We sell toys online under our own brand and want a rechargeable humanoid toy robot that a child steers with a remote control or with hand gestures. It travels in a parcel and is judged on the living-room floor, so breakage and returns concern us most.

1. Volume: 300,000 sets a year, each with robot, remote and charging lead.
2. Size: 230 to 290 mm tall; with the arms hanging, at most 180 mm wide and 95 mm deep. The remote is at most 155 × 90 × 22 mm.
3. Mass: under 500 g for the set.
4. Movement: forward, back and turning on hard indoor floors, at 0.15 m/s or more. The legs must visibly move as if walking. It must not fall when it starts, stops or reverses.
5. Posing: head, arms and hands can be posed by a child and stay as set.
6. Control: twenty commands on the remote, and a response to a hand held 50 to 80 mm before the chest. It has sounds and changing eye expressions.
7. Power: one hour of play per charge, and a recharge within three hours. It must take our stock lead: USB-A to a 3.5 × 1.35 mm barrel plug, centre plus, 5 V, 0.5 A. The remote takes two AAA cells.
8. Toy safety: joints withstand a twist of 0.34 N m, and anything a child can grasp withstands a 70 N pull. Cells are reached only with a tool, and the remote's closure keeps its fastener.
9. Handling: a child can carry it without holding a limb. It still works after five drops from 0.85 m.
10. Returns: cell, boards and drive can be exchanged with a screwdriver.

The maker is a toy factory with plastics moulding, metalwork, painting, printing, sewing, electronics assembly and packing. Toolmakers, die casters, spring makers and component dealers are close by.

# The design

**What loads a toy this light**

I set the robot at 262 mm tall, about 160 mm over the hands and 84 mm deep. My estimate is 356 g, or 3.5 N. The child's 70 N pull and 0.34 N m twist are far larger, so handling sizes the shells, pegs and stops. Driving sizes the motors and gears.

**Walking without balancing**

Real steps would put all the weight on one foot. The legs stand 54 mm apart, and the inner edge of one foot's wheels is 23 mm from the robot's middle. The body would have to shift that far sideways at every step, which needs more motors and sensing. I keep both feet on the floor and roll them instead. Together they glide; in turn they shuffle; against each other they turn the robot.

One motor in the torso could not roll the feet independently, and its shafts would have to cross hip, knee and ankle. Each foot therefore has its own motor, and only two wires go down each leg.

**Legs that follow the feet**

With free hips, knees and ankles the legs would fold. A link from pelvis to shin makes the knee bend as the hip swings, and a second link from thigh to gearbox keeps the sole level. A rocker in the pelvis moves the thighs in opposite phase, so the body stays between the feet.

The hip swings ±12° until a 6 mm peg meets its notch, 10 mm from the axis. A twist of 0.34 N m puts 34 N there. With a 4 mm lever, the acetal peg bends at about 5 MPa at its 6.6 mm root. Moulded pivots have 0.25 mm of play, which would let the body flop, so a small spring in each shin, estimated at 2.7 N, keeps the pins on one side of their holes.

**A motor too long for the shoe**

A size 130 motor has a 25 mm can and a 9 mm shaft. The wheels leave 21 mm between them, so it can't lie lengthwise. Crosswise it needs 34 mm, and the gearbox is 25.2 mm wide inside. It stands upright and reaches into the calf, with a crown wheel turning the drive through a right angle.

The reduction is 4 × 4 × 3 = 48. At 7,700 rpm the 22 mm wheel runs free at 160 rpm, or 0.18 m/s. Stall torque is 2.2 mN m × 48 × 0.6 efficiency = 63 mN m, or 5.8 N at the tread. Even with the robot's whole weight on one tyre and a friction of 1, the tyre slips at 3.5 N, before the motor stalls. Accelerating at 0.6 m/s² takes only 0.356 kg × 0.6 = 0.2 N.

The last gears carry 63 mN m / 6.75 mm = 9.3 N at stall. On 2.4 mm wide teeth of module 0.5, with a form factor of 0.3, that is 26 MPa, under half of acetal's yield strength of about 60 MPa; fatigue has to be tested. Steel shafts of 2 mm turn in 2.1 mm bores in the acetal case.

The wheelbase is 41 mm. I estimate that a wheel lifts at 1.9 m/s², so the controller ramps every start, stop and reversal at 0.6 m/s². The front wheels are bare acetal, crowned so that they skid sideways in a turn. The rear ones have soft tyres.

**Arms and neck that stay put**

Detents would allow only fixed poses, and a tight plastic fit loses its grip with a few hundredths of wear. I use greased O-rings, 1.5 mm thick and squeezed to 1.2 mm.

An arm weighs about 26 g with its middle some 50 mm out, so the shoulder needs 13 mN m. I expect 40 to 45 from its rings. At the elbow even the whole arm's weight at 40 mm would need 10, against an expected 20. Neck, wrist and fingers carry little. All these friction values must be tested.

Lugs stop the neck, the shoulder's swing and the wrist; the other joints stop where their plastic parts meet. The wrist's lug is the smallest: 0.34 N m at about 6 mm is 55 N, or 14 MPa in bending. The upper arm's seam runs through its shoulder eye, so a screw 9 mm below the axis keeps a pull from opening it.

**Ears and handle as grab points**

A glued-on ear would rely on its cement. Mine has a flange behind the head's wall, and 70 N on its hollow 6 mm neck is 3.8 MPa. The handle stands on two 6 mm feet, screwed from within. A 70 N lift at the bow, 9.4 mm from their seats, bends each foot at about 16 MPa.

**One receiver for hand and remote**

A radio remote would need its own receiver besides the hand sensor. Infrared lets one 38 kHz receiver in the chest do both. An emitter on each side lights the hand, and a black baffle keeps their light from reaching the receiver directly. The price is that the remote works best from the front. Eighteen LEDs form the eyes, and a 20 mm speaker sits in the back of the head.

**Cell, boards and leads**

A 600 mAh lithium pouch lies in the back shell behind a screwed cover, away from all pins. It charges at 0.3 A. A cell on foam tape would have to be peeled off, and a pouch creased or pierced that way can catch fire. Mine sticks to nothing: it lies between two foam pads, one glued to the shell's ribs and one to the cover. The cover squeezes its pad from 2 to 1.5 mm, and the shell leaves the cell about 0.6 mm of room at its edges. The main board lies in the front shell with its sockets toward the open back.

Both motors stalled draw 1.2 A at 3.7 V, but 1.36 A from a full cell at 4.2 V, and the 3 V rail adds up to 0.2 A. That exceeds the fuse's 1.5 A. The controller cuts a motor that draws over 0.4 A for a second, so a fuse must be chosen that holds for longer. Plugs differ in pitch or number of ways, except those of the two motors, so a swapped pair has to show up in the running test. Leg wires have slack past hip and knee and are gripped between the gearbox halves. Head wires go through the hollow neck.

If the remote's board were soldered to the cell contacts, no screwdriver would free it. A 45 mm lead runs from their tails to a plug under the board instead. The tails stand in a 7.8 mm hole, so the board lifts off over them and can be unplugged.

**Making 300,000 a year**

This volume pays for steel injection moulds. Shells are ABS, mostly 1.6 mm thick, split along each limb so that most leave the mould without slides. They have at least 1° of draft on long walls, and notches at the parting lean 3.5° where the mould halves shut on each other. Inside corners at soles, torso and gearbox are rounded 0.7 to 0.8 mm for the drops.

Gears, links and shoulder pivots are acetal, windows polycarbonate, tyres TPE and the keymat pressed silicone. The drives need three million shafts a year. Turning would waste time and steel, so they are cut from wire and headed with a collar, which also sets how far each gear is pressed on.

Motors, speaker, cell, socket, O-rings, screws, AAA contacts and the lead are bought.

**Closing it up, and opening it again**

Drives come first, then shin and thigh round them, then the feet. Both legs go on the hip carrier with the rocker between them. Arms are built from the fingers up. Legs, arms and head are laid in the front shell, the leads are plugged in with the back lying open beside it, and three screws close the torso.

Repairs go the same way back. Thigh panels unscrew to reach the hips, and a drive comes out with its lead.

**Check against the brief**

- Volume: the processes suit it, but cavities, cycle times and assembly hours must still be worked out.
- Size: met; robot 262 × 160 × 84 mm, remote 137 × 78 × 19 mm.
- Mass: 453 g by estimate, too close to 500 g to call met; the pieces' masses must be added up from their volumes.
- Speed and turning: 0.18 m/s free; both to be tested on the floor.
- Walking look: met, with ±12° at the hips.
- Staying upright: to be tested. The short wheelbase is the weak spot, and the ramp is its remedy.
- Posing: to be tested.
- Commands, sounds and eyes: provided for, with twenty keys, a speaker and separately lit dots. Reception from behind isn't shown; if it fails, the back needs a second receiver.
- Hand at 50 to 80 mm: to be tested.
- One hour: to be tested; the average draw must stay below 600 mA.
- Recharge: 600 / 300 = 2 h plus the final taper; to be tested.
- Lead and AAA cells: met; the socket is 3.5 × 1.35 mm, and the 50 × 23 mm bay takes two cells of 44.5 × 10.5 mm.
- Twist and pull: to be tested, starting with the slotted wrist peg and the cemented palms. The peg's torsion must be worked out first, and its slot narrowed if it is too weak.
- Access to cells: met, by screws, with a captive one on the remote.
- Carrying: to be tested. Only about 4 mm lies between the handle and the back, so a child can pinch the handle but not put fingers through it. The bow must stand further out, on stronger feet; it has 8 mm before it passes the heels.
- Drops: to be tested.
- Parcel: open; the packaging isn't in the model yet.
- Exchange with a screwdriver: met for the drives, the cell and all boards, as the cell lies loose behind its cover and every board has plugs.

Two more limits stay open until the buyer has answered. Moves are timed, without encoders, so the robot's path drifts; a truer path needs encoders. The leg links are sized for the twist test, not for a child standing on the robot, which would take stronger ones.

design.py (build123d, millimetres) builds the pieces and their assembly, and ends with product, the parts list, where each made piece names the folder of its shop programs. Its other words: bodies: what moves as one, the first standing still; joins: how the copies of a body hold; joints: a tree, each at 0 in the pose drawn; stops: copies that meet at the end of a range; loops: pins that close a linkage; couples: gears, screws, belts and cables; followers: pushed along until they touch; rolls: how it runs on the floor; springs: their two ends; cables: drawn only; order: each copy with the way it comes from, and how far; show: about six seconds of the product at work; along: threaded on before the wire is fixed; beside: lies by the product; yearly: how many are made in a year; spec: the ratings, loads, sizes and flows of such a product; drives: what moves each axis; tools: tool points with their payload. Part 1 of 4:

FILE: design.py
"""SMART BOT: a gesture-controlled toy robot that slides and shuffles on wheels in its soles, with its remote and charging lead."""

import math
from bisect import bisect
from functools import cache
from itertools import accumulate

from build123d import *


# The robot faces -y and its left is +x. Limbs are drawn as left ones; side 1 is the outer half and -1 the inner.
# Head, torso and shoulders part across y; there side -1 is the front half and 1 the rear.
WALL = 1.6
DRAFT = math.tan(math.radians(1))
SHUT_OFF = math.tan(math.radians(3.5))  # lean of a notch's flanks where the mould's halves shut on each other
PLAY = 0.25  # running clearance of moulded pivots
GLUE_GAP = 0.05
ROOT_R = 0.4  # radius at the roots of ribs and bosses
SQUEEZE = 0.8  # of its thickness, what a friction ring is left between two faces
RINGS = {"neck": (12, 1.5), "swing": (10, 1.5), "lift": (7, 1.5), "elbow": (6.5, 1.5), "wrist": (7, 1.5), "finger": (2, 1.5)}  # greased O-rings that hold the poses: bore, thickness
GLAND = {name: thickness * SQUEEZE for name, (_, thickness) in RINGS.items()}

# Tapping screws 2.3: a spigot on the pilot boss enters the other half's tube
SCREW_PILOT, SCREW_CLEAR, SCREW_WELL = 1.8, 2.5, 4.8
BOSS_D, TUBE_D, SPIGOT, SCREW_SEAT = 4.6, 7, 1, 2.4
PEG_D = 2.4  # pegs of plates and trims
SPREAD_PLAY = 0.35  # more room in holes that stand far apart, as their distance scatters with the shrinkage

SEAM = 2  # y at which head, torso and shoulders part
LEG_X = 27
HIP, KNEE, ANKLE = (SEAM, 139), (-1.5, 88), (10, 30)
HIP_SWING = 12
LINK_TOP, LINK_END = (11.5, 136), (13.5, 90)  # the black link, from pelvis to shin
STAY_TOP, STAY_END = (-6.5, 80), (21, 38)  # the link from thigh to gearbox that keeps the sole level
SHOULDER_X, SHOULDER_Z, SHOULDER_TILT = 43, 204, 16
UPPER_ARM, FOREARM = 32.5, 37.5
KNUCKLE = (3.5, -24)  # x, z from the wrist
NECK_TURN, SWING_RANGE, WRIST_TURN = 30, (-45, 135), 90
POSE = {1: dict(swing=-7, lift=15, bend=24, twist=0, fingers=10), -1: dict(swing=-5, lift=16, bend=2, twist=6, fingers=10)}

# Foot drive
MODULE, SHIFT, BACKLASH = 0.5, 0.4, 0.08
ADDENDUM, PINION_ADDENDUM, DEDENDUM = 1.1, 0.85, 1.45  # in modules
CLOSER = 0.05  # the bearings stand so much closer than the pitch circles, as the teeth push the shafts apart in their play
PINION_TEETH, WHEEL_TEETH, AXLE_TEETH = 9, 36, 27
GEAR_RATIO = (WHEEL_TEETH / PINION_TEETH) ** 2 * AXLE_TEETH / PINION_TEETH
WHEEL_D, WHEEL_W, RIM_D, FREE_WHEEL_D = 22, 8, 18, 18
FREE_AXLE, DRIVE_AXLE = (-19, FREE_WHEEL_D / 2), (22, WHEEL_D / 2)
IDLER_WAY, COMPOUND_WAY, CROWN_WAY = 169, 140, 31  # each shaft's direction from the one before
SHAFT_D, SHAFT_L, BEARING_D, END_PLAY = 2, 26, 2.1, 0.1
SHAFT_PRESS, PINION_PRESS = 0.03, 0.06  # by which a seat is smaller than its shaft, under the knurl
CROWN_BACK, FIRST_MESH, SECOND_MESH = -4.4, (-4.9, -7.1), (-7.6, -10)  # x of the crown wheel's back and of the two spur planes
SHAFT_STOP, STOP_D, STOP_T, HUB_D = SECOND_MESH[1], 3, 0.5, 3.7  # x of the collar that each shaft's first hub is pressed up to
MOTOR_D, MOTOR_FLATS, MOTOR_L, MOTOR_CAP, MOTOR_BOSS, MOTOR_SHAFT_L = 20.1, 15.1, 25, 5, 6.1, 9  # size 130
MOTOR_RPM, MOTOR_STALL, GEAR_YIELD = 7700, 0.0022, 0.6  # torque in N m
PINION_W, PINION_SEAT = 5.8, 5  # the motor's shaft bottoms in the pinion
MOTOR_RISE = 15  # the can's front above the crown wheel's shaft
GEARBOX_WALL, GEARBOX_W, CRADLE_W, GEARBOX_JOINT = 1.4, 14, 9.2, 8
GEARBOX = [(-30, 3.9), (-30, 16.5, 2), (-23, 24, 2), (-8, 33, 2), (23.5, 33, 2.5), (26.5, 25.3, 2), (35.6, 17, 2), (35.6, 3.9)]
GEARBOX_SCREWS, GEARBOX_PEGS = [(-3.8, 7.3), (-14.6, 24.2), (20.8, 28.6)], [(-23, 17), (29, 15)]

# Foot: z, toe, heel, then the outer and the inner half's width at the ball and at the heel
FOOT = [(2, -40, 41.5, 26, 21.3, 20.5, 20.6), (5, -41.5, 42.5, 27, 22.2, 21.5, 21.6), (12, -41.4, 42.3, 27, 22.2, 21.6, 21.6), (19, -40.1, 41.6, 26, 22, 21.6, 21.6),
        (25, -37.5, 40.3, 24.2, 21.7, 21.4, 21.4), (30, -32.5, 37.5, 21.6, 20.6, 20.5, 20.6), (33, -27.5, 33.5, 18.5, 18, 18.5, 18), (36, -21, 28, 15.5, 13, 15.5, 13), (38, -15.5, 24, 12, 9, 12, 9)]
FOOT_WALL = 1.5
FOOT_BAND = [(-33, 36), (-28.8, 30), (-27, 24.5, 2), (-16, 22, 3), (-1, 13, 4), (24, 13.5, 4), (32, 19.6, 2), (46, 19.6), (46, 10.5), (33, 10, 2), (27, 4.5, 2), (-4, 4.5, 2),
             (-9, 12, 3), (-17, 16.5, 3), (-29, 17.5, 3), (-32.5, 25), (-38, 31)]
INSTEP, INSTEP_W = [(-27.5, 27), (-24, 39, 2), (-18, 42.3, 1.5), (-11, 42.3), (-11, 27)], 9.5
HEEL_PAD = [(-0.9, 19), (13.5, 19.3), (11.5, 29.3), (-0.9, 29.6)]  # x, z
FOOT_MOUTH = [(-17.7, -3), (-16.7, 14.2), (-10.8, 19), (23.6, 19), (30.9, 13), (31.9, -3)]  # y, x of the opening for the shin
ANKLE_R, ANKLE_FACE, ANKLE_PEG = 13, {1: 23.5, -1: 23.2}, 7
FOOT_SCREWS = [(-33.8, 12), (35.5, 23.5)]

# Shin: z, front, back, outer and inner width, front and rear bevel
SHIN = [(22, -15.3, 29.6, 18.6, 18.6, 5, 5.3), (36, -15.5, 30, 18.6, 18.6, 5, 5.3), (44, -15.2, 29.8, 18.6, 18.6, 6, 5.5), (53, -15, 28.2, 18, 19.5, 7.5, 6.2), (62, -16, 26, 16.3, 18.8, 7.5, 6.5),
        (71, -18.5, 22.9, 14.7, 17.5, 6, 5.5), (81, -21.3, 15.5, 13.8, 17, 4.5, 4), (86.5, -19.8, 12.5, 13, 16.6, 4, 4)]
SHIN_HEM = [(-20, 34), (-12, 33), (3, 24.6), (17, 24.6), (34, 30.5), (34, 15), (-20, 15)]
KNEE_R, KNEE_FACE, TONGUE_W = 9.5, {1: 16, -1: 19}, {1: 9.5, -1: 11.5}
KNEE_BLOCK = [(3, 74), (16, 74), (19, 84, 2), (19, 95.5, 1), (3, 95.5)]
SHIN_SCREW = (-10, 48.5)
LINK_W, LINK_PEG, LINK_PINS = 6, 6, (5, 4)  # the pelvis's peg, and the pins in the link's upper and lower eye
STAY_X, STAY_W, STAY_PIN = -13.3, 3.2, 4.2
# A spring between gearbox and shin presses with 2.7 N and keeps each pin of the leg on one side of its hole, up to the push that would lift a wheel.
# The holes stand off their axes by half their play, toward these angles, so that the robot is upright when the pins are seated
SEATED = {"hip": 90, "knee": 290, "ankle": 280, "rocker": 270}
SPRING_D, SPRING_WIRE, SPRING_COILS, SPRING_FREE = 5.5, 0.4, 8, 20.5
SPRING_Z, SPRING_ENDS = 59, (-13.4, -4)  # y of its seats in the shin and on the gearbox
WIRE_D, WIRE_WINDOW = 0.9, (-3.2, 3.6, 128.6, 133)  # the motor's lead, and the window in the thigh that its plug goes through

# Thigh: z, front, back, inner width; the outer face is a plane
THIGH = [(90.5, -23, 9, 17), (100, -22.6, 11, 17), (107, -22, 13, 17), (113, -21, 14.5, 15), (124, -18.3, 17.3, 15), (135, -13.8, 18.5, 15), (142, -10.3, 17, 15), (147, -5.8, 12.8, 15), (149.6, -1.5, 7, 15)]
THIGH_FACE, THIGH_LEAN, THIGH_BEVEL = 24.4, -0.116, 5  # the outer face lies at x = THIGH_FACE + THIGH_LEAN * z
TONGUE = [(-16.2, 96), (-16.2, 84, 3), (-10.5, 76.4, 2), (-3.5, 76.4, 2), (4.8, 84.5, 3), (4.8, 96)]
HIP_FLANK, HIP_LEDGE, HIP_PEG, HIP_SEAT = 9, 123.3, 5.6, 4.6
THIGH_SCREWS, PANEL_PEGS = [(-9.5, 109), (-3, 121.5)], [(1, 108), (7, 129)]
PANEL = [(-2, 144.5, 3), (12.3, 144.5, 4), (12.3, 124, 6), (8, 100.5, 8), (-17.3, 100.5, 9), (-16, 118, 5), (-10, 130, 5)]
PANEL_SCREW, PANEL_SEAT, PANEL_NOTCH = (7.8, 138.5), 10.65, [(-14.4, 121), (-7.2, 135)]
ROCKER_Y, ROCKER_W, ROCKER_REACH, ROCKER_TIP = -6, 4, 19, 4.4
ROCKER_POST, ROCKER_HUB = 4, 6.5
POST_END = ROCKER_Y + ROCKER_W / 2 - ROCKER_HUB - PLAY
POST_CONE = [(ROCKER_POST / 2, POST_END), (ROCKER_POST / 2 - 0.6, POST_END - 3.2)]  # the torso's screws draw this cone home in the front shell, so that the carrier can't rock

# Torso: z, half width, front, back
CHEST = [(155, 23, -16, 15), (159, 25.3, -18.5, 17), (164, 28, -21.5, 19), (170, 30.7, -24, 21), (177, 33, -26, 22.8), (186, 34.1, -27.3, 24), (194, 32.5, -26.6, 24.3),
         (202, 30.2, -24, 23.3), (208, 28.5, -20.5, 21.5), (212, 26.8, -16.5, 19.3), (214.5, 24.5, -12, 16.5)]
BELT = [(150.9, 25.6, -17.3, 17.5), (157, 25.7, -17.5, 17.8), (160.5, 22, -15, 14.5)]
PELVIS = [(124.6, 12, -2, 7), (126.5, 15.5, -11, 14), (129, 17.4, -15.3, 17.3), (134, 17.6, -16.8, 18.8), (156.5, 17.6, -15.5, 15.8)]
# Outlines that are symmetric give their left half, as (x, z, rounding)
CHEST_PLATE = [(0, 209), (11, 209, 1), (18, 212.4), (21.8, 212), (23.8, 203.6, 3), (29.3, 189, 2), (26, 175.7, 2), (13, 170.2), (8.4, 179, 2), (4, 182.2, 2), (0, 182.2)]
CHEST_RIM = [(0, 210.6), (10.5, 210.6, 1), (17.3, 213.5), (23, 213), (25.2, 204, 3), (30.8, 189, 2), (27.3, 174.6, 2), (13, 168.6), (11.3, 165.3), (5.2, 163), (0, 163)]
CHEST_RIDGES = [[(19.8, 208.5), (11.6, 200.3), (17.3, 190), (15.8, 184), (12.4, 177)], [(26.4, 188), (22, 182.5), (15.6, 178.4)]]
TRIMS = {-1: [(12.8, 163.2), (15.8, 166.9), (25.7, 170.8, 3), (38, 172.5), (38, 160.3), (24, 160.3, 3)], 1: [(13, 160.8), (14.8, 165), (20.5, 165.2), (24.5, 170.7), (38, 172.5), (38, 160.3), (24, 160.3)]}
SHIELD, SHIELD_Y = [(0, 158.3), (8.7, 158.3, 1), (13.8, 149.6, 1), (7.8, 132.3, 1), (0, 132.3)], -19.9
SHIELD_STEP, SHIELD_TOP = [(0, 157), (7, 157, 0.6), (11.9, 149.7, 0.6), (6.5, 134.3, 0.6), (0, 134.3)], -20.5
PELVIS_PLATE = [(0, 153.6), (7.8, 153.6), (10.6, 149.7), (7, 145.3), (6.6, 138.9), (4.4, 136.1), (0, 136.1)]
BACK_PLATE, BACK_RISE = [(0, 158.8), (10, 166.3, 3), (21, 167.5, 3), (28, 178, 3), (28, 195, 4), (23.5, 204, 2), (14.5, 204), (12.5, 208.5), (0, 208.5)], 2.2
BACK_TONGUE, BACK_TONGUE_Y = [(0, 156.5), (8.5, 156.5, 1), (16, 149.5, 1), (16.2, 143.5, 1), (9.3, 136.3, 1), (0, 136.3)], 21.5
BACK_STEPS = [[(0, 155.6), (8, 155.6), (13.6, 150.5), (8.4, 144.3), (0, 144.3)], [(0, 155.2), (7.6, 155.2), (10, 153), (8, 150.3), (0, 150.3)]]
COLLAR = [(0, 220), (14, 220, 1.5), (21.5, 212), (0, 212)]
BADGE_Z, BADGE_Y, STUDS = 184, 27.4, [(18.7, 184.5, 25), (-18.7, 184.5, 25), (0, 166, 21.9)]
TORSO_SCREWS = [(18.7, 208.7), (-18.7, 208.7), (0, 145.5)]
SENSOR_Z, SENSOR_PITCH, SENSOR_D, SENSOR_SEAT = 188.7, 10.2, 6.6, -24.7
MODE_Z, POWER_Z, BUTTON_SEAT = 198.7, 170, -20.6
BUTTON_PLAY, SWITCH_TRAVEL = 0.35, 0.25  # a cap goes so far before it meets its switch, and then so far with it
MODE_KEY = [(0, 3.8), (3.7, 3.8, 0.7), (3.1, -3.6, 0.7), (0, -3.6)]
POWER_KEY = [(0, 4.2), (2.5, 4.2, 0.6), (5, 0, 0.6), (2.5, -4.2, 0.6), (0, -4.2)]
POWER_PAD, POWER_PAD_Y, POWER_PAD_LEAN = [(0, 180), (3.6, 180, 1), (8.2, 175, 1), (9.4, 168.5, 1), (6, 163.8, 1), (0, 163.8)], -25.3, -0.3
JACK_AT, JACK_FRONT, JACK_NOSE, JACK_L = (21.7, 196.5), 22.5, 3.5, 11.5
JACK_SCREW = (JACK_AT[0], JACK_AT[1] - 5.5)  # its wide head takes the plug's push
HANDLE_Z, HANDLE_SPAN, HANDLE_Y, HANDLE_T = 203.5, 14.3, 34, 5.4
HANDLE_FEET, HANDLE_FOOT_D, HANDLE_SEATS = [(s * HANDLE_SPAN, HANDLE_Z) for s in (1, -1)], 6, (20.2, 22.6)  # y of its screws' heads and of its feet
CHEST_PEGS, PELVIS_PEGS = [(19.5, 196), (-19.5, 196), (20, 180), (-20, 180)], [(0, 151), (0, HIP[1])]
SEAT_OUT, SEAT_IN, PAD_FACE = -12.9, -15.9, -11.8  # along the shoulder's axis
PIVOT_D, PIVOT_KEY, LUG_W, LUG_T, LUG_R = 10, 7, 6, 2, 10
NECK_D, NECK_FLANGE, NECK_LUG = 12, 16, 11
NECK_SEAT = CHEST[-1][0] - WALL - 0.05 - GLAND["neck"]  # z of the flange's face

# Boards and cell
BOARD_T = 1.2
CHEST_BOARD_Y, CHEST_BOARD_SCREWS = -15, [(13, 199.5), (-13, 199.5), (14, 178.5), (-14, 178.5)]
CHEST_BOARD = [(0, 204), (17.5, 204, 1), (17.5, 174, 1), (8, 164.5, 1), (0, 164.5)]
BAFFLE_PEGS, BAFFLE_PEG_HOLE = [(s * SENSOR_PITCH / 2, SENSOR_Z) for s in (1, -1)], 1.6
RECEIVER_HOLES, RECEIVER_HOLE_D = [(k * 2.54, SENSOR_Z - 5.7) for k in (-1, 0, 1)], 0.9
MAIN_BOARD_Y, MAIN_BOARD_SCREWS = -5.7, [(20.6, 188), (-20.6, 188)]  # it lies in the front shell, with its sockets toward the open back
MAIN_BOARD_RESTS = [(s * x, z) for x, z in ((19.3, 201), (8.4, 162.6)) for s in (1, -1)]  # they take the push on the plugs
MAIN_BOARD = [(0, 204), (20, 204, 1), (23.5, 192, 1), (23.5, 168, 1), (19, 161, 1), (0, 161)]
EYE_BOARD_Y, EYE_BOARD_SCREWS = -11, [(7.3, 224.8), (-7.3, 224.8)]
EYE_BOARD = [(0, 246.5), (12, 246.5, 1), (12, 226, 1), (9.3, 222.2, 1), (3.5, 222.2), (2.5, 223.5), (0, 223.5)]
EYE_X, EYE_Z, EYE_PITCH = 6.3, 238, 3.2
SWITCH_H, PLUG_H, PLUG_PITCH = 4.3, 4.6, 1.25  # Molex PicoBlade plugs: two ways for each motor and for the remote's cells, three for the speaker, four for the eyes and seven for the chest
CELL_PLUG, CHARGE_PLUG = (2, 7.4), (1.5, 5.6)  # pitch and height of the JST PH and JST ZH plugs: no supply's lead fits another socket
MAIN_PLUGS = {"cell": (-15, 200.5), "eyes": (-5, 200.5), "speaker": (4.4, 200.5), "charge": (15, 200.5), "left": (13, 164.5), "right": (-13, 164.5), "chest": (0, 164.5)}
CHEST_PLUG, EYE_PLUG = (0, 178), (0, 244.2)
# Every socket in the robot faces +y and has pin 1 toward +x, so that each lead runs straight from pin to pin
CHEST_PINS, EYE_PINS = "+3V GND KEY_MODE KEY_POWER IR_IN IR_LEFT IR_RIGHT", "+3V GND SCL SDA"
CELL_W, CELL_L, CELL_T, CELL_Y, CELL_Z, CELL_BED_T, CELL_PAD_T = 30, 41.5, 5, 15.5, 186, 1, 2
COVER_Y, COVER_T, COVER_SCREWS = CELL_Y - CELL_T - 0.75 * CELL_PAD_T, 1.4, [(19.8, 181), (-19.8, 181)]
CELL_COVER = [(0, 208.6), (13, 208.6, 1), (16.8, 204, 1), (16.8, 188), (22.6, 184.5, 1.5), (22.6, 177.5, 1.5), (16.8, 174), (16.8, 163.4, 1), (0, 163.4)]

# Head: z, half width, face, back
HEAD = [(214.9, 11, -20, 11), (218, 14.3, -22.7, 14.5), (225, 17.5, -22.2, 20.2), (234, 18.9, -22.2, 23.8), (243, 19.3, -21.8, 23.8), (250, 17.8, -19.5, 20.6), (256, 14, -13.8, 14.6), (259.4, 8.7, -6.8, 9), (260.7, 3.5, -0.8, 4.8)]
VISOR = [(0, 243), (6, 246.5), (13.9, 247, 1), (13.2, 233.6, 1), (7.4, 229, 4), (0, 227.8, 3)]
VISOR_END = -10
BROW, BROW_Y, BROW_LEAN = [(0, 244.2), (6, 247.8), (4.8, 250.3), (0, 250.3)], -21.9, 0.25
JEWEL = [(0, 245.5), (4.3, 248.1), (3.8, 249.2), (0, 249.2)]
CHIN = [(0, 223.5), (5.5, 223.5), (6.8, 221.5), (4.8, 216.4), (0, 216.4)]
CRESTS, CREST_T = {-1: [(0, 252.3), (4.9, 252.3, 1), (8.3, 257.5, 2), (8.7, 266), (0, 266)], 1: [(0, 225.8), (3.6, 225.8, 1), (7.8, 232.6, 1), (7.6, 247, 5), (8.7, 258, 2), (8.7, 266), (0, 266)]}, 1.3
CREST_PEGS = {-1: [(4.6, 256), (-4.6, 256)], 1: [(4.3, 249), (-4.3, 249)]}
HEAD_SCREWS = [(0, 255.3), (0, 221)]
SOUND_SLOTS = [(9.6, 14, 231.3), (6.6, 13, 226.8)]  # from x, to x, z
EAR_Z, EAR_R, EAR_SEAT, EAR_TIP, EAR_STEM, EAR_TILT = 234, 9.5, 18.4, 25.2, 6, 5
EAR_FLANGE, EAR_NECK = 9, 1.8  # the flange behind the head's wall, and its distance from the seat
HEAD_LINING = [(0, 213), (21, 213), (21, 229.2), (17.3, 229.2), (15.7, 228), (14.5, 224.3), (12.2, 220), (8, 217), (0, 217)]  # the wall is thicker from the neck to the ears, for a pull on them
SPEAKER_D, SPEAKER_Y, SPEAKER_Z = 20, 16.5, 236

# Shoulder shell: (x, z) from its pivot, x along the shoulder's axis
PAD = [(-15, -12.5, 1), (-8.3, -14, 2.5), (5.6, -9, 3), (11.8, -2.6, 3), (10.6, 10, 2.5), (4.6, 13, 3), (-5, 14.9, 4), (-15, 13.4, 1)]
PAD_PILLOW = [(-1, 0), (2.5, 0.12), (5.8, 0.45), (8.8, 1.1), (11, 2.1), (12.6, 3.4), (13.5, 4.8)]  # depth, inset
PAD_PANEL = [(-15, 8.5, 0.5), (-15, -6.5, 0.5), (2.6, -2.8, 1), (7.3, 2, 1), (6, 9.3, 1)]
PAD_FIN = [(-6, 12), (-6, 14.6), (1.7, 16.6, 1), (7, 11.6), (6, 10)]
ARM_NECK, ARM_NECK_X, ARM_HEAD_R, LIFT_LEAST, LIFT_RANGE = 5.5, 6.6, 8.2, 13, 90
ARM_SCREW, ARM_TIE_W = (0, -9), 5  # holds the upper arm's halves shut round the shoulder's post; its head lies under the shoulder shell
ARM_BLOCK = [(-6.3, -17.5, 1), (6.3, -17.5, 1), (9.5, -21, 1), (9.5, -25.8, 0.5), (-9.5, -25.8, 0.5), (-9.5, -21, 1)]
ELBOW_CHEEK = [(-5.7, -22), (-5.7, -32.5), (0.5, -38), (8.4, -38, 1.5), (8.4, -22)]
ELBOW_R, ELBOW_GAP, ELBOW_FACE, ELBOW_GROOVE, ELBOW_RANGE = 6.3, 5.1, 11.3, 2.2, 80
# Forearm: z from the elbow, front, back, outer and inner width
FOREARM_ROWS = [(-37.3, -9.6, 9.4, 8, 7.6), (-31, -10.6, 10.2, 10.3, 8.3), (-25, -11.5, 10.7, 11.8, 9.3), (-19, -12, 11, 12.2, 12), (-11.5, -11.5, 10.5, 11.5, 12.4), (-6.8, -7, 9, 10.3, 11.3)]
FOREARM_SCREW, WRIST_D, WRIST_FLANGE, WRIST_LUG = (0, -27), 7, 10.2, 3
WRIST_GAP = FOREARM + FOREARM_ROWS[0][0]
WRIST_SEAT, FINGER_SEAT = WRIST_GAP + WALL + GLAND["wrist"], 7.85  # the faces that the rings lie on
HAND = [(-7, -0.5, 1.5), (0, -0.4), (6.4, -0.5, 1), (13, -10.8, 1.5), (13, -17.5, 1.5), (9, -25.6), (3.5, -26), (-0.6, -22), (0, -14.5, 3), (-2, -10.3, 2), (-7.6, -8, 3)]
HAND_PLATE = [(7.8, -3.9), (9.4, -4), (13.7, -10.6, 1.5), (13.7, -17.7, 1.5), (12.1, -21), (10.4, -21.1), (11.5, -12)]
HAND_RIDGE = [(9.6, -22.2), (11.4, -22.6, 0.4), (10.4, -24.6, 0.4), (8.8, -24.7)]
HAND_W, FINGER_W, FINGER_PIN_L, FINGER_RANGE = 11, 4.4, 22, (-20, 26.4)
FINGER = [(3, -1), (1.6, -7.6, 2), (-11.5, -9.2, 2), (-15.4, -6.2, 1), (-14.6, -4.1), (-10.5, -5.3), (-3.75, -4.36), (-3.6, -0.3)]
FINGER_PAD = [(-14.6, -4.1), (-10.5, -5.3), (-4.3, -4.43), (-4.3, -2.6), (-10.4, -3.4, 2), (-13.9, -2.3, 1)]  # it ends short of the knuckle, for the vestige of its gate
PALM = [(-7, -2.2), (-9.3, -2.6, 1), (-9.3, -8.5, 2), (-3.3, -11.8, 2), (-1.6, -15, 2), (-2.2, -20), (0.4, -20), (0.9, -14.5, 2), (-1.2, -9.8, 2), (-6.4, -7.2, 1)]
THUMB = [(-8.5, -5, 1), (-13.6, -11, 1.5), (-12.8, -17.5, 1.5), (-9.2, -22.6, 1), (-6.6, -21, 1), (-9, -16.3, 1), (-9.2, -12.3, 1), (-5.5, -9)]
THUMB_JOINT = [(-14.1, -10.7, 0.5), (-13.7, -14, 0.5), (-8.6, -14.6, 0.5), (-8.7, -11.6, 0.5)]

# Remote: (x, y) from its middle
REMOTE_AT = (-47.3, -104.3)
REMOTE = [(0, 36.5), (32, 36.5), (34.5, 39), (54, 39, 1.5), (64, 25.5, 2), (63.5, 12.5), (60.5, 9.5), (65, -19), (69, -26, 2), (63, -39, 2), (35.5, -39), (30.5, -34.5), (0, -34.5)]
REMOTE_PANEL = [(0, 29.5), (44.5, 29.5, 2), (48.7, 22, 2), (57, -22, 2), (50, -30, 2), (0, -30)]
REMOTE_SPLIT, REMOTE_H, REMOTE_BOARD_Z, KEY_TOP = 9.5, 17.5, 13.2, 19
CLUSTER_X, CLUSTER_Y, EMITTER_Y = 28.3, 8.3, 29.5
REMOTE_SCREWS = [(x * a, y) for x, y in ((54, 26), (59, -29.5)) for a in (1, -1)]
REMOTE_BOARD, REMOTE_PEGS = [(0, 31.5), (6, 31.5), (8, 26), (46, 26, 1), (50, -26, 1), (0, -26)], [(44, -11), (-44, -11), (13, 22.5), (-13, 22.5)]
BAY_L, BAY_W, BAY_X, BAY_Y, CONTACT_SLOT, DIMPLE = 50, 23, 10, -12, 1, 1.6  # for two AAA cells, 10.5 x 44.5
DOOR_T, DOOR_ENDS, DOOR_TONGUES, DOOR_SCREW = 1.4, (-27.5, 42.5), (BAY_Y - 7.5, BAY_Y + 7.5), (-22.5, BAY_Y)
DOOR_HEAD, DOOR_SEAT, DOOR_NUT_Z, NUT_FLATS, NUT_T = 1.5, 2.7, 6.9, 4, 1.6  # z under the captive screw's head, of the door's boss and of the M2 nut
BAY_RADIUS, NOTCH_L, NOTCH_W, NOTCH_T = 0.55, 1.2, 6, 1.9  # the bay's inside corners, and the notches beside the gates of door and panel
REMOTE_PEG_HOLE, KEY_WEB, KEY_SKIRT, PILL_T = 2.1, 0.3, 0.75, 0.5
PILL_Z = REMOTE_H - 1.9 - KEY_WEB - PILL_T
CELL_ROWS, CELL_AXIS = (BAY_Y - 5.5, BAY_Y + 5.5), DOOR_T + 5.3
TAIL_X, TAIL_ROWS, TAIL_PROUD = BAY_X + BAY_L / 2 - 0.15, (BAY_Y - 2.1, BAY_Y + 2.1), 0.8  # the contacts' solder tails come up between the keys
REMOTE_PLUG = (43.5, 2)  # under the remote's board, for the lead from the contacts
TAIL_HOLES, TAIL_D = [(-TAIL_X - 1.35, BAY_Y)], 7.8  # in the remote's board, which lifts off over the contacts' tails and their lead
LEAD_HOLES, LEAD_D = [(x, EMITTER_Y - 2.25) for x in (-1.27, 1.27)], 0.75  # and for the emitter
HANK = [(91, -58, 2), (100, -66, 1.3), (105.5, -79, 1.6), (109.7, -87.8, 2.4), (119, -98, 1.3), (127, -109, 1.3), (124, -119, 1.3), (115, -114, 1.3), (112, -100, 1.3), (107.7, -88.8, 2.4), (99, -81, 1.3),
        (91, -75, 2), (90, -64, 4.5), (96, -53, 4), (104, -60, 3.7), (107, -78, 3.7), (110.3, -87.5, 4.5), (120, -98, 3.7), (128, -110, 3.7), (123, -117, 3.7), (116, -109, 3.7), (111, -98, 3.7),
        (107.1, -89.1, 4.5), (100, -78, 4), (94, -65, 6.5), (97, -51, 6.5), (103, -57, 6), (106, -76, 6), (108.7, -88.3, 5.8), (111, -100, 6), (109.5, -111, 5.5)]
TIE_AT, TIE_TURN, TIE_R = (108.7, -88.3, 3.95), 25, 3.5
USB_AT, USB_TURN, BARREL_AT, BARREL_TURN = (76.5, -99), 165, (110.5, -136), 110


# ---------------------------------------------------------------- shapes that many pieces use

def point(axis, a, b, h):
    """The point h along the axis, at (a, b) on the other two axes."""
    return Vector({"x": (h, a, b), "y": (a, h, b), "z": (a, b, h)}[axis])


def polar(centre, radius, angle):
    return centre[0] + radius * math.cos(math.radians(angle)), centre[1] + radius * math.sin(math.radians(angle))


def both(half):
    """A symmetric outline from its left half; a point on the middle line stays only if it is a corner."""
    keep = [p for p, q in ((half[0], half[1]), (half[-1], half[-2])) if p[1] != q[1]]
    ends = [[p] * (p in keep) for p in (half[0], half[-1])]
    return [*ends[0], *half[1:-1], *ends[1], *((-p[0], *p[1:]) for p in half[-2:0:-1])]


def shifted(corners, a, b, flip=1):
    return [(flip * p[0] + a, p[1] + b, *p[2:]) for p in corners]


def rect(a0, a1, b0, b1, rounding=0):
    return [(a0, b0, rounding), (a1, b0, rounding), (a1, b1, rounding), (a0, b1, rounding)]


def strip(start, end, width):
    """The outline of a bar between two points."""
    way = math.degrees(math.atan2(end[1] - start[1], end[0] - start[0]))
    return [polar(p, width / 2, way + turn) for p, turn in ((start, 90), (start, -90), (end, -90), (end, 90))]


def outline(axis, corners, h, inset=0, lean=0):
    """The edges through corners (a, b, rounding), drawn in by inset, at the height h + lean * b."""
    flat = [Vector(*c[:2]) for c in corners]
    sense = math.copysign(1, sum(p.cross(q).Z for p, q in zip(flat, flat[1:] + flat[:1])))
    normals = [Vector(0, 0, sense).cross(q - p).normalized() for p, q in zip(flat, flat[1:] + flat[:1])]
    flat = [p + (m + n) * (inset / (1 + m.dot(n))) for p, m, n in zip(flat, normals[-1:] + normals, normals)]
    spots = [point(axis, p.X, p.Y, h + lean * p.Y) for p in flat]
    turns = []
    for corner, before, p, after in zip(corners, spots[-1:] + spots, spots, spots[1:] + spots[:1]):
        r = corner[2] if len(corner) > 2 else 0
        ends = [p + (q - p) * min(r / (q - p).length, 0.45) for q in (before, after)]
        turns.append([ends[0], p, ends[1]] if r else [p])
    edges = []
    for turn, following in zip(turns, turns[1:] + turns[:1]):
        edges += [Edge.make_bezier(*turn)] if len(turn) > 1 else []
        edges.append(Edge.make_line(turn[-1], following[0]))
    return edges


def flank(a, b):
    """The face between two edges: a plane, if they lie in one."""
    p, q, r, s = a @ 0, a @ 1, b @ 1, b @ 0
    flat = a.geom_type == GeomType.LINE and abs((q - p).cross(s - p).normalized().dot(r - p)) < 1e-8
    return Face(Wire.make_polygon([p, q, r, s])) if flat else Face.make_surface_from_curves(a, b)


def prism(axis, corners, *levels):
    """A solid along the axis through levels (height, inset) or (height, inset, lean) of one outline."""
    rims = [outline(axis, corners, *level) for level in levels]
    return Solid(Shell([Face(Wire(rims[0])), Face(Wire(rims[-1])), *(flank(a, b) for low, high in zip(rims, rims[1:]) for a, b in zip(low, high))]))


def drafted(axis, corners, start, end, inset=0, draft=DRAFT):
    """A prism that narrows from start to end."""
    return prism(axis, corners, (start, inset), (end, inset + abs(end - start) * draft))


def block(x0, x1, y0, y1, z0, z1):
    return Solid.make_box(abs(x1 - x0), abs(y1 - y0), abs(z1 - z0), Plane((min(x0, x1), min(y0, y1), min(z0, z1))))


def turned(axis, at, *profile, start=263, sweep=360):
    """A solid of revolution about the axis through at; profile: (radius, height), closed along the axis unless it ends where it began."""
    ring = profile[:-1] if profile[0] == profile[-1] else [(0, profile[0][1]), *profile, (0, profile[-1][1])]
    seam = [point(axis, *polar(at, r, start), h) for r, h in ring]
    return Solid.revolve(Face(Wire.make_polygon(seam)), sweep, Axis(point(axis, *at, 0), point(axis, 0, 0, 1)))


def post(axis, at, d, tip, root, draft=0.6 * DRAFT):
    """A round post or hole, d across at its tip, that widens toward its root."""
    return turned(axis, at, (d / 2, tip), (d / 2 + abs(root - tip) * draft, root))


def bore(axis, at, d, start, end):
    return post(axis, at, d, start, end, 0)


def rounded_end(solid, way, opening, radius):
    """Rounds the rim of the face that lies furthest along way, but for its edge toward the opening."""
    rim = solid.faces().sort_by(Axis((0, 0, 0), way))[-1].edges()
    return solid.fillet(radius, rim.sort_by(Axis((0, 0, 0), opening))[:-1])


def rooted(hollow, bosses, radius, way):
    """A hollow less the bosses that stand in it, with a radius at their roots; way points from its mouth to its floor."""
    rest, mouth = hollow.cut(*bosses).solid(), hollow.faces().sort_by(Axis((0, 0, 0), way))[0]
    return rest.fillet(radius, [edge for edge in new_edges(hollow, *bosses, combined=rest) if mouth.distance_to(edge @ 0.5) > 0.01])


def blend(rows, z):
    """The sizes at z, on curves that pass through the rows and never overshoot them."""
    k = min(max(bisect([r[0] for r in rows], z) - 1, 0), len(rows) - 2)
    rate = lambda j, i: (rows[j + 1][i] - rows[j][i]) / (rows[j + 1][0] - rows[j][0])
    h, sizes = rows[k + 1][0] - rows[k][0], []
    t = (z - rows[k][0]) / h
    for i in range(1, len(rows[0])):
        pairs = [(rate(max(j - 1, 0), i), rate(min(j, len(rows) - 2), i)) for j in (k, k + 1)]
        p, q = (2 * a * b / (a + b) if a * b > 0 else 0 for a, b in pairs)
        sizes.append((1 + 2 * t) * (1 - t) ** 2 * rows[k][i] + t * (1 - t) ** 2 * h * p + t * t * (3 - 2 * t) * rows[k + 1][i] + t * t * (t - 1) * h * q)
    return sizes


def sections(rows, wall, count=20):
    """Rows (z, start, end, depth at the start, depth at the end, ...) at even steps along a body that is smaller by wall all round."""
    low, high = rows[0][0], rows[-1][0]

    def row(z):
        reach = {min(max(z + wall * math.sin(k * math.pi / 24), low), high) for k in range(-12, 13)}
        near = [(blend(rows, s), math.sqrt(max(wall ** 2 - (s - z) ** 2, 0))) for s in reach]
        way = math.copysign(1, wall)
        sizes = [way * sign * min(way * sign * r[i] - d for r, d in near) for i, sign in enumerate((-1, 1, 1, 1))]
        return (z, *sizes, *blend(rows, min(max(z, low), high))[4:])

    fine = [row(low + wall + (high - low - 2 * wall) * k / 120) for k in range(121)]
    run = [0, *accumulate(math.hypot(b[0] - a[0], max(abs(v - u) for u, v in zip(a[1:5], b[1:5]))) for a, b in zip(fine, fine[1:]))]
    spots = [(min(bisect(run, s := run[-1] * k / count), 120) - 1, s) for k in range(count + 1)]
    return [row(fine[i][0] + (fine[i + 1][0] - fine[i][0]) * (s - run[i]) / (run[i + 1] - run[i])) for i, s in spots]


def round_section(place, past, u0, u1, w0, w1, n0, n1, widest):
    """Half of a full oval from u0 to u1, w0 deep near its start and w1 near its end; n: 2 an ellipse, 5 nearly square."""
    mid, points = u0 + (u1 - u0) * widest, []
    for end, n, steps in ((u0, n0, range(7)), (u1, n1, range(7, -1, -1))):
        for k in steps:
            c, s = math.cos(k * math.pi / 14), math.sin(k * math.pi / 14)
            size = (c ** n + s ** n) ** (-1 / n)
            u = mid + (end - mid) * c * size * (1 - 2 * DRAFT * s * size * w0 / abs(end - mid))
            t = min(max((u - mid) / (u1 - mid) * 2, 0), 1)
            points.append(place(u, -past + (past + w0 + (w1 - w0) * t * t * (3 - 2 * t)) * s * size))
    ways = [(place(2 * DRAFT, way) - place(0, 0)) * (q - p).length for way, p, q in ((1, *points[:2]), (-1, *points[-2:]))]
    return Edge.make_spline(points, ways, parameters=list(range(15)), scale=False)


def bevelled_section(place, past, u0, u1, w0, w1, c0, c1, crown):
    """Half of an octagon with softened corners: bevels c0 and c1, and a front and back that slope by crown."""
    v0, v1 = w0 - 0.85 * c0, w1 - 0.85 * c1
    corners = [place(*p) for p in ((u0 - past * crown, -past), (u0 + v0 * crown, v0), (u0 + c0 + v0 * crown, w0), (u1 - c1 - v1 * crown, w1), (u1 - v1 * crown, v1), (u1 + past * crown, -past))]
    poles = [corners[0]]
    for before, p, after in zip(corners, corners[1:], corners[2:]):
        poles += [p + (before - p) * min(1.6 / (before - p).length, 0.35), p, p + (after - p) * min(1.6 / (after - p).length, 0.35)]
    return Edge.make_bspline([*poles, corners[-1]], [0, 0, *range(13), 12, 12], 2)


def skin(axis, side, rows, section, wall=0):
    """The half of a sculpted body that leaves its mould along the axis, smaller by wall. It reaches a little past its parting, and its ends have draft."""
    low, high, wires = rows[0][0], rows[-1][0], []
    for z, *sizes in sections(rows, wall):
        tilt = DRAFT * (low + high - 2 * z) / (high - low)
        place = lambda u, v: point(axis, u, z + tilt * v, side * v + (SEAM if axis == "y" else 0))
        edge = section(place, 1 + wall / 8, *sizes)
        wires.append(Wire([edge, Edge.make_line(edge.end_point(), edge.start_point())]))
    return Solid.make_loft(wires)


def beyond(axis, side, parting=0):
    """All that lies on the other side of a half's parting."""
    low, high = point(axis, -100, -100, parting), point(axis, 100, 300, parting - 20 * side)
    return block(low.X, high.X, low.Y, high.Y, low.Z, high.Z)


def screw_boss(axis, at, side, parting=0, d=BOSS_D):
    return post(axis, at, d - 0.06, parting - 3 * side, parting + 40 * side)


def screw_tube(axis, at, side, parting=0):
    return post(axis, at, TUBE_D, parting - 3 * side, parting + 40 * side)


def spigot(axis, at, side, parting=0):
    """The end of a pilot boss that enters the other half, with its lead-in."""
    r = BOSS_D / 2 - 0.05
    return turned(axis, at, (r - 0.3, parting - SPIGOT * side), (r, parting - (SPIGOT - 0.3) * side), (r, parting + 0.5 * side))


def pilot(axis, at, side, depth, parting=0):
    return post(axis, at, SCREW_PILOT - 1.1 * DRAFT * (depth - 3), parting + depth * side, parting - 2 * side, 0.55 * DRAFT)


def screw_well(axis, at, side, parting=0, play=0):
    """Socket for the spigot, clearance hole and the well that the screw's head lies in; play opens the first two."""
    steps = [(BOSS_D + play, -0.5), (BOSS_D + play, SPIGOT), (SCREW_CLEAR + play, SPIGOT), (SCREW_CLEAR + play, SCREW_SEAT), (SCREW_WELL, SCREW_SEAT), (SCREW_WELL + 0.9, 45)]
    return turned(axis, at, *((d / 2, parting + h * side) for d, h in steps))


def gland_mouth(d, reach, depth):
    """The bore behind a friction ring's face at z = 0. It is chamfered all round and at the seam x = 0, so that each shell rides over the ring as it closes."""
    return turned("z", (0, 0), (d / 2 + 0.5, -0.2), (d / 2, 0.3), (d / 2, depth)).fuse(prism("y", [(-1.8, -0.15), (1.8, -0.15), (0.1, 0.4), (-0.1, 0.4)], (-reach, 0), (reach, 0)))


def mirrored(piece):
    with BuildPart() as other_hand:
        add(mirror(piece, about=Plane.YZ, mode=Mode.PRIVATE))
    return other_hand.part


# ---------------------------------------------------------------- foot drive

IDLER_AT = polar(DRIVE_AXLE, MODULE * ((WHEEL_TEETH + AXLE_TEETH) / 2 - SHIFT) - CLOSER, IDLER_WAY)
PINION_CENTRES = MODULE * ((WHEEL_TEETH + PINION_TEETH) / 2 + SHIFT) - CLOSER
COMPOUND_AT = polar(IDLER_AT, PINION_CENTRES, COMPOUND_WAY)
CROWN_AT = polar(COMPOUND_AT, PINION_CENTRES, CROWN_WAY)
SHAFTS = [FREE_AXLE, DRIVE_AXLE, IDLER_AT, COMPOUND_AT, CROWN_AT]
MOTOR_Z = CROWN_AT[1] + MOTOR_RISE
CRADLE_R, CRADLE_TOP = MOTOR_D / 2 + 0.3 + GEARBOX_WALL, MOTOR_Z + MOTOR_L + 0.2 + GEARBOX_WALL
CLAMP_AT = (CROWN_AT[0] - CRADLE_R + 1.5, CRADLE_TOP + 2.2)  # where the two halves grip the motor's lead


def teeth(count, shift, start, end):
    """An involute spur gear along x, with a tooth toward +y."""
    pitch, angle = MODULE * count / 2, math.radians(20)
    base, root, tip = pitch * math.cos(angle), pitch + MODULE * (shift - DEDENDUM), pitch + MODULE * (shift + (ADDENDUM if count > PINION_TEETH else PINION_ADDENDUM))
    involute = lambda r: math.tan(a := math.acos(min(base / r, 1))) - a
    half = lambda r: math.degrees((MODULE * (math.pi / 2 + 2 * shift * math.tan(angle)) - BACKLASH) / (2 * pitch) + involute(pitch) - involute(r))
    foot = max(base, root + 0.1)
    at = lambda r, a: point("x", *polar((0, 0), r, a), start)
    edges = []
    for k in range(count):
        a, b = 360 * k / count, 360 * (k + 1) / count
        flanks = [[at(r, a + way * half(r)) for r in (foot, (foot + tip) / 2, tip)][::-way] for way in (-1, 1)]
        gap = [at(foot, a + half(foot)), at(root, a + half(foot) + 15 / count), at(root, b - half(foot) - 15 / count), at(foot, b - half(foot))]
        edges += [Edge.make_three_point_arc(*flanks[0]), Edge.make_line(flanks[0][-1], flanks[1][0]), Edge.make_three_point_arc(*flanks[1]), *(Edge.make_line(p, q) for p, q in zip(gap, gap[1:]))]
    return Solid.extrude(Face(Wire(edges)), (end - start, 0, 0))

def shaft_seat(start, end):
    """The bore by which a gear or wheel is pressed on its shaft, with a lead-in at each end."""
    r, way = (SHAFT_D - SHAFT_PRESS) / 2, math.copysign(0.2, end - start)
    return turned("x", (0, 0), (r + 0.2, start), (r, start + way), (r, end - way), (r + 0.2, end))


def shaft_profile():
    r, end, back = SHAFT_D / 2, SHAFT_L / 2, SHAFT_STOP - STOP_T
    return [(r - 0.2, -end), (r, 0.2 - end), (r, back), (STOP_D / 2, back), (STOP_D / 2, SHAFT_STOP), (r, SHAFT_STOP), (r, end - 0.2), (r - 0.2, end)]


def make_shaft():
    with BuildPart() as shaft:
        add(turned("z", (0, 0), *shaft_profile()))
    return shaft.part


def make_motor_pinion():
    """The motor's shaft enters from -x and ends at x = 0."""
    r = (SHAFT_D - PINION_PRESS) / 2
    with BuildPart() as pinion:
        add(teeth(PINION_TEETH, SHIFT, -PINION_SEAT, PINION_W - PINION_SEAT))
        add(turned("x", (0, 0), (r + 0.2, -PINION_SEAT), (r, 0.2 - PINION_SEAT), (r, 0)), mode=Mode.SUBTRACT)
    return pinion.part


CROWN_LINE = -MODULE * (PINION_TEETH / 2 + SHIFT)  # x of the crown wheel's pitch plane
CROWN_ROOT = CROWN_LINE - DEDENDUM * MODULE


def make_crown_gear():
    pitch, tip, end = MODULE * WHEEL_TEETH / 2, CROWN_LINE + MODULE, FIRST_MESH[1] - 0.3
    profile = lambda r, wide, lean: Wire.make_polygon([(x, r, way * (wide - (x - CROWN_LINE) * lean) / 2) for x, way in ((CROWN_ROOT - 0.2, 1), (tip, 1), (tip, -1), (CROWN_ROOT - 0.2, -1))])
    tooth = Solid.make_loft([profile(pitch - 0.3, 0.62, 0.6), profile(pitch + 0.7, 0.6, 0.9)], True)
    with BuildPart() as crown:
        add(turned("x", (0, 0), (pitch + 0.8, CROWN_BACK), (pitch + 0.8, CROWN_ROOT), (2.4, CROWN_ROOT), (2.3, 1)))
        add([tooth.rotate(Axis.X, 360 * k / WHEEL_TEETH) for k in range(WHEEL_TEETH)])
        add([teeth(PINION_TEETH, SHIFT, CROWN_BACK, end), post("x", (0, 0), HUB_D - 0.4, SHAFT_STOP, end)])
        add(shaft_seat(1, SHAFT_STOP), mode=Mode.SUBTRACT)
    return crown.part


def make_compound_gear():
    with BuildPart() as gear:
        add(teeth(WHEEL_TEETH, 0, *FIRST_MESH))
        add(teeth(PINION_TEETH, SHIFT, FIRST_MESH[1], SHAFT_STOP))
        add(shaft_seat(FIRST_MESH[0], SHAFT_STOP), mode=Mode.SUBTRACT)
    return gear.part


def spur_gear(count, shift, hub_end):
    with BuildPart() as gear:
        add(teeth(count, shift, *SECOND_MESH))
        add(post("x", (0, 0), HUB_D, hub_end, SECOND_MESH[0]))
        add(shaft_seat(hub_end, SHAFT_STOP), mode=Mode.SUBTRACT)
    return gear.part


def make_idler_gear():
    return spur_gear(WHEEL_TEETH, 0, FIRST_MESH[1] - 0.1)


def make_axle_gear():
    """The wheel is pressed up to its hub."""
    return spur_gear(AXLE_TEETH, -SHIFT, -WHEEL_W / 2)


def make_wheel():
    w, r = WHEEL_W / 2, RIM_D / 2
    with BuildPart() as wheel:
        add(turned("x", (0, 0), (2.2, -w), (2.3, -0.8), (r - 1.5, -0.8), (r - 1.4, -w), (r - 0.3, -w), (r - 0.04, -w + 0.4), (r, -2.4), (r, -1.2), (r + 0.55, -0.9), (r + 0.6, 0), (r + 0.55, 0.9), (r, 1.2),
                   (r, 2.4), (r - 0.04, w - 0.4), (r - 0.3, w), (r - 1.4, w), (r - 1.5, 0.8), (2.3, 0.8), (2.2, w)))  # hub, web and a rim with a bead that keeps the tyre on
        add(shaft_seat(-w, w), mode=Mode.SUBTRACT)
    return wheel.part


def make_free_wheel():
    """Bare, hard and crowned, so that it skids sideways when the robot turns."""
    w, r = WHEEL_W / 2 - 1, FREE_WHEEL_D / 2
    with BuildPart() as wheel:
        add(turned("x", (0, 0), (HUB_D / 2, SHAFT_STOP), (2.1, -0.8), (r - 2, -0.8), (r - 1.9, -w), (r - 0.8, -w), (r - 0.2, 1.2 - w), (r, 0), (r - 0.2, w - 1.2), (r - 0.8, w), (r - 1.9, w), (r - 2, 0.8), (2.4, 0.8), (2.3, w)))
        add(shaft_seat(SHAFT_STOP, w), mode=Mode.SUBTRACT)
    return wheel.part


def make_tyre():
    w, r, tread = WHEEL_W / 2, 0.975 * RIM_D / 2, WHEEL_D / 2
    with BuildPart() as tyre:
        add(turned("x", (0, 0), (r, -w), (tread - 0.6, -w), (tread - 0.05, -w + 0.6), (tread, 0), (tread - 0.05, w - 0.6), (tread - 0.6, w), (r, w), (r, 1.25), (r + 0.65, 0.95), (r + 0.65, -0.95), (r, -1.25), (r, -w)))
    return tyre.part


@cache
def gearbox_body(side, wall=0):
    y, r, top = CROWN_AT[0], CRADLE_R, CRADLE_TOP
    case = [(p[0], p[1] - 3 * wall * (p[1] < 5), *p[2:]) for p in GEARBOX]  # open below, where the sole shuts it
    bend, inside, outside = 3.2 - wall, GEARBOX_WALL / 2, 1.5 * GEARBOX_WALL
    cradle = [(y - r, 25), (y - r, top, bend), (y + r, top, bend), (y + r, STAY_END[1] + 7.5, 1.5), (STAY_END[0] + 3.3, STAY_END[1] + 3, 2), (STAY_END[0] + 2.6, 25)]  # with an ear for the link's pin
    case, cradle = (rounded_end(drafted("x", corners, -side, side * (w - wall), wall), (side, 0, 0), (0, 0, -1), outside - wall) for corners, w in ((case, GEARBOX_W), (cradle, CRADLE_W)))
    body = case.fuse(cradle).solid()
    return body.fillet(inside, [edge for edge in new_edges(case, cradle, combined=body) if side * edge.center().X > 0])


def gearbox_half(side):
    y, top = CROWN_AT[0], MOTOR_Z + MOTOR_L
    bearing_face, stay_face = STOP_T - SHAFT_STOP + END_PLAY, -STAY_X - STAY_W / 2 - 0.2
    bearings = [post("x", at, 4.6, side * bearing_face, side * 20) for at in SHAFTS]
    ribs = [drafted("x", rect(y - 13, y + end, z - 1.4, z - 0.05, r), side * 12, -0.5 * side, draft=DRAFT / 2) for z, end, r in ((MOTOR_Z, 9.5, 0.4), (MOTOR_Z + 15, 13, 0))]  # seat and cradle of the motor
    tubes = [post("x", at, TUBE_D, GEARBOX_JOINT, 20) for at in GEARBOX_SCREWS if side > 0]
    jambs = [drafted("x", rect(p[0] - 2.5, p[0] + 2.5, 0, 6.6), side * GEARBOX_W, -side, draft=SHUT_OFF) for p in (GEARBOX[0], GEARBOX[-1])]  # lean the ends of the opening below
    with BuildPart() as half:
        add(gearbox_body(side))
        add(rooted(gearbox_body(side, GEARBOX_WALL), [*bearings, *ribs, *tubes[:1]], ROOT_R, (side, 0, 0)).cut(*tubes[1:], *jambs), mode=Mode.SUBTRACT)
        add(beyond("x", side), mode=Mode.SUBTRACT)
        add(turned("x", STAY_END, (2.75, side * (CRADLE_W - 1)), (2.7, side * stay_face), (STAY_PIN / 2, side * stay_face), (STAY_PIN / 2 - 0.04, side * 15.7), (STAY_PIN / 2 - 0.4, side * 16)))
        add(turned("y", (0, SPRING_Z), (1.7, SPRING_ENDS[1] - 2.2), (2.2, SPRING_ENDS[1] - 1.6), (2.2, SPRING_ENDS[1]), (3.1, SPRING_ENDS[1]), (3.3, SPRING_ENDS[1] + 1)).cut(beyond("x", side)))  # the spring's seat
        add(drafted("x", rect(CLAMP_AT[0] - 1, CLAMP_AT[0] + 1, CRADLE_TOP - 1.2, CLAMP_AT[1] + 1.8), 0, side * 3))
        add(drafted("x", rect(CLAMP_AT[0] - 2, CLAMP_AT[0] + 2, CLAMP_AT[1] - 0.5, CLAMP_AT[1] + 0.5), -side, side * (WIRE_D - 0.05), draft=0), mode=Mode.SUBTRACT)
        add([post("x", at, 2.9, side * (GEARBOX_W + 2.5), side * (GEARBOX_W - 0.5)) for at in GEARBOX_PEGS])
        if side < 0:
            add([turned("x", at, (BOSS_D / 2 + 0.2, -13), (BOSS_D / 2, GEARBOX_JOINT)) for at in GEARBOX_SCREWS])
            add([spigot("x", at, -1, GEARBOX_JOINT) for at in GEARBOX_SCREWS])
            add([drafted("x", strip(polar(at, 1.3, toward), polar(at, 7, toward), 4.4), -13.5, 0, draft=0.6 * DRAFT) & gearbox_body(side, 0.7) for at, toward in zip(GEARBOX_SCREWS[1:] + GEARBOX_SCREWS[2:], (121, 25, 85))])  # tie the bosses to the wall
        add([pilot("x", at, -1, 18, GEARBOX_JOINT) if side < 0 else screw_well("x", at, 1, GEARBOX_JOINT) for at in GEARBOX_SCREWS], mode=Mode.SUBTRACT)
        add([turned("x", at, (BEARING_D / 2 + 0.3, side * (bearing_face - 0.1)), (BEARING_D / 2, side * (bearing_face + 0.2)), (BEARING_D / 2, side * (SHAFT_L / 2 + END_PLAY))) for at in SHAFTS], mode=Mode.SUBTRACT)
        can = bore("z", (0, y), MOTOR_D + 0.1, MOTOR_Z + 5, top - 3) & block(-MOTOR_FLATS / 2 - 0.05, MOTOR_FLATS / 2 + 0.05, -20, 30, 0, 100)
        add([can, bore("z", (0, y), MOTOR_BOSS + 0.1, MOTOR_Z - 2, MOTOR_Z + 1), drafted("x", rect(y - 8.2, y + 8.2, top - 1, top + 4), -side, side * 3.5, draft=SHUT_OFF)], mode=Mode.SUBTRACT)
    return half.part


def make_gearbox_case():
    return gearbox_half(-1)


def make_gearbox_cover():
    return gearbox_half(1)


# ---------------------------------------------------------------- legs; x = 0 is the leg's seam

def seated(axis, name):
    """The middle of a hole whose pin, on the axis, bears on one side of it."""
    return polar(axis, PLAY / 2, SEATED[name])


def foot_body(side, wall=0):
    rows = [(*r[:3], *r[4 - side:6 - side], 2.5, 5.5, 0.32) for r in FOOT]
    face, r = ANKLE_FACE[side] - wall, ANKLE_R - wall
    instep = prism("x", INSTEP, (-side * 0.8, wall), (side * (INSTEP_W - wall - 2), wall + 0.2), (side * (INSTEP_W - wall), wall + 1.8))
    boss = turned("x", ANKLE, (r + 0.3, side * 12), (r - 0.3, side * (face - 1)), (r - 1.6, side * face))
    if wall:  # inside radii at its floor
        boss = boss.fillet(wall, boss.edges().filter_by(GeomType.CIRCLE).sort_by(SortBy.RADIUS)[:2])
    band = [] if wall else [skin("x", side, rows, round_section, -0.5) & drafted("x", FOOT_BAND, -2 * side, side * 30, -0.2)]
    if not wall:
        band.append(skin("x", side, rows, round_section, -1) & prism("y", shifted(HEEL_PAD, 0, 0, side), (30, 0), (46, 0)))
        band.append(drafted("x", rect(ANKLE[0] - r - 1.3, ANKLE[0] - r + 2, ANKLE[1] - 2.5, ANKLE[1] + 2.5), side * 17, side * (face - 0.9)))  # tab in front of the ankle's boss
    body = skin("x", side, rows, round_section, wall)
    return (rounded_end(body, (0, 0, -1), (-side, 0, 0), wall / 2) if wall else body).fuse(instep, boss, *band)


@cache
def foot_half(side):
    face = ANKLE_FACE[side]
    toe, *bosses = [(screw_boss if side > 0 else screw_tube)("x", at, side) for at in FOOT_SCREWS]
    bosses += [post("x", at, d, side * (GEARBOX_W + 0.05), side * 40) for at, d in zip(GEARBOX_PEGS, (5.8, 5.4))]
    (slot_y, slot_z), slot_l = GEARBOX_PEGS[0], 3 + 2 * SPREAD_PLAY  # the gearbox's front peg stands in a slot, as its distance from the rear one scatters
    bosses.append(drafted("x", strip(polar(FOOT_SCREWS[1], 1, 22), polar(FOOT_SCREWS[1], 7, 22), 5.2 - side), side * 30, -side, -0.2, 0.6 * DRAFT))  # ties the heel's boss to the wall
    with BuildPart() as half:
        add(foot_body(side))
        add(rooted(foot_body(side, FOOT_WALL), [toe], ROOT_R, (side, 0, 0)).cut(*bosses), mode=Mode.SUBTRACT)
        add([beyond("x", side), prism("z", [(side * x, y) for y, x in FOOT_MOUTH], (27.8, 0), (50, 0)), bore("x", ANKLE, 2 * ANKLE_R + 2, 0, side * FOOT_MOUTH[2][1])], mode=Mode.SUBTRACT)
        add([drafted("x", rect(y - 0.85 * r - 0.5, y + 0.85 * r + 0.5, 0, 6, 0.8), -side, side * (WHEEL_W / 2 + 1.2), draft=SHUT_OFF) for y, r in (FREE_AXLE, DRIVE_AXLE)], mode=Mode.SUBTRACT)
        add(turned("x", ANKLE, (ANKLE_PEG / 2 - 0.5, side * 15), (ANKLE_PEG / 2 - 0.05, side * 15.5), (ANKLE_PEG / 2 + 0.03, side * (face - 1))))
        fillet(half.edges(Select.NEW).filter_by(GeomType.CIRCLE), ROOT_R)
        add([post("x", ANKLE, 4, side * (face - FOOT_WALL), side * 14), post("x", GEARBOX_PEGS[1], 3, side * (GEARBOX_W + 3), side * 13)], mode=Mode.SUBTRACT)
        add(drafted("x", rect(slot_y - slot_l / 2, slot_y + slot_l / 2, slot_z - 1.5, slot_z + 1.5, 1.3), side * (GEARBOX_W + 3), side * 13, draft=-0.6 * DRAFT), mode=Mode.SUBTRACT)
        add([turned("x", ANKLE, (a, side * (face + 0.1)), (a + 0.3, side * (face - 0.35)), (b - 0.3, side * (face - 0.35)), (b, side * (face + 0.1)), (a, side * (face + 0.1))) for a, b in ((3, 4.8), (6.8, 9.6))], mode=Mode.SUBTRACT)
        if side > 0:
            add([spigot("x", at, side) for at in FOOT_SCREWS])
        add([pilot("x", at, side, 12) if side > 0 else screw_well("x", at, side) for at in FOOT_SCREWS], mode=Mode.SUBTRACT)
    return half.part


def knee_face(side, face):
    """The ring groove on a knee's round boss."""
    return turned("x", KNEE, (4.3, side * (face + 0.1)), (4.6, side * (face - 0.4)), (5.6, side * (face - 0.4)), (5.9, side * (face + 0.1)), (4.3, side * (face + 0.1)))


def shin_body(side, wall=0):
    rows = [(*r[:3], *[r[3 if side > 0 else 4]] * 2, r[5] - 0.55 * wall, r[6] - 0.55 * wall, 0.06) for r in SHIN]
    face, r, w = KNEE_FACE[side] - wall, KNEE_R - wall, TONGUE_W[side] - wall
    boss = turned("x", KNEE, (r + 0.1, side * 3), (r - 0.2, side * (face - 1.2)), (r - 1.5, side * face))
    hollow = prism("x", KNEE_BLOCK, (-side * 0.8, wall), (side * (w - 0.8), wall + 0.2), (side * w, wall + 0.9))
    return skin("x", side, rows, bevelled_section, wall).fuse(boss, hollow)
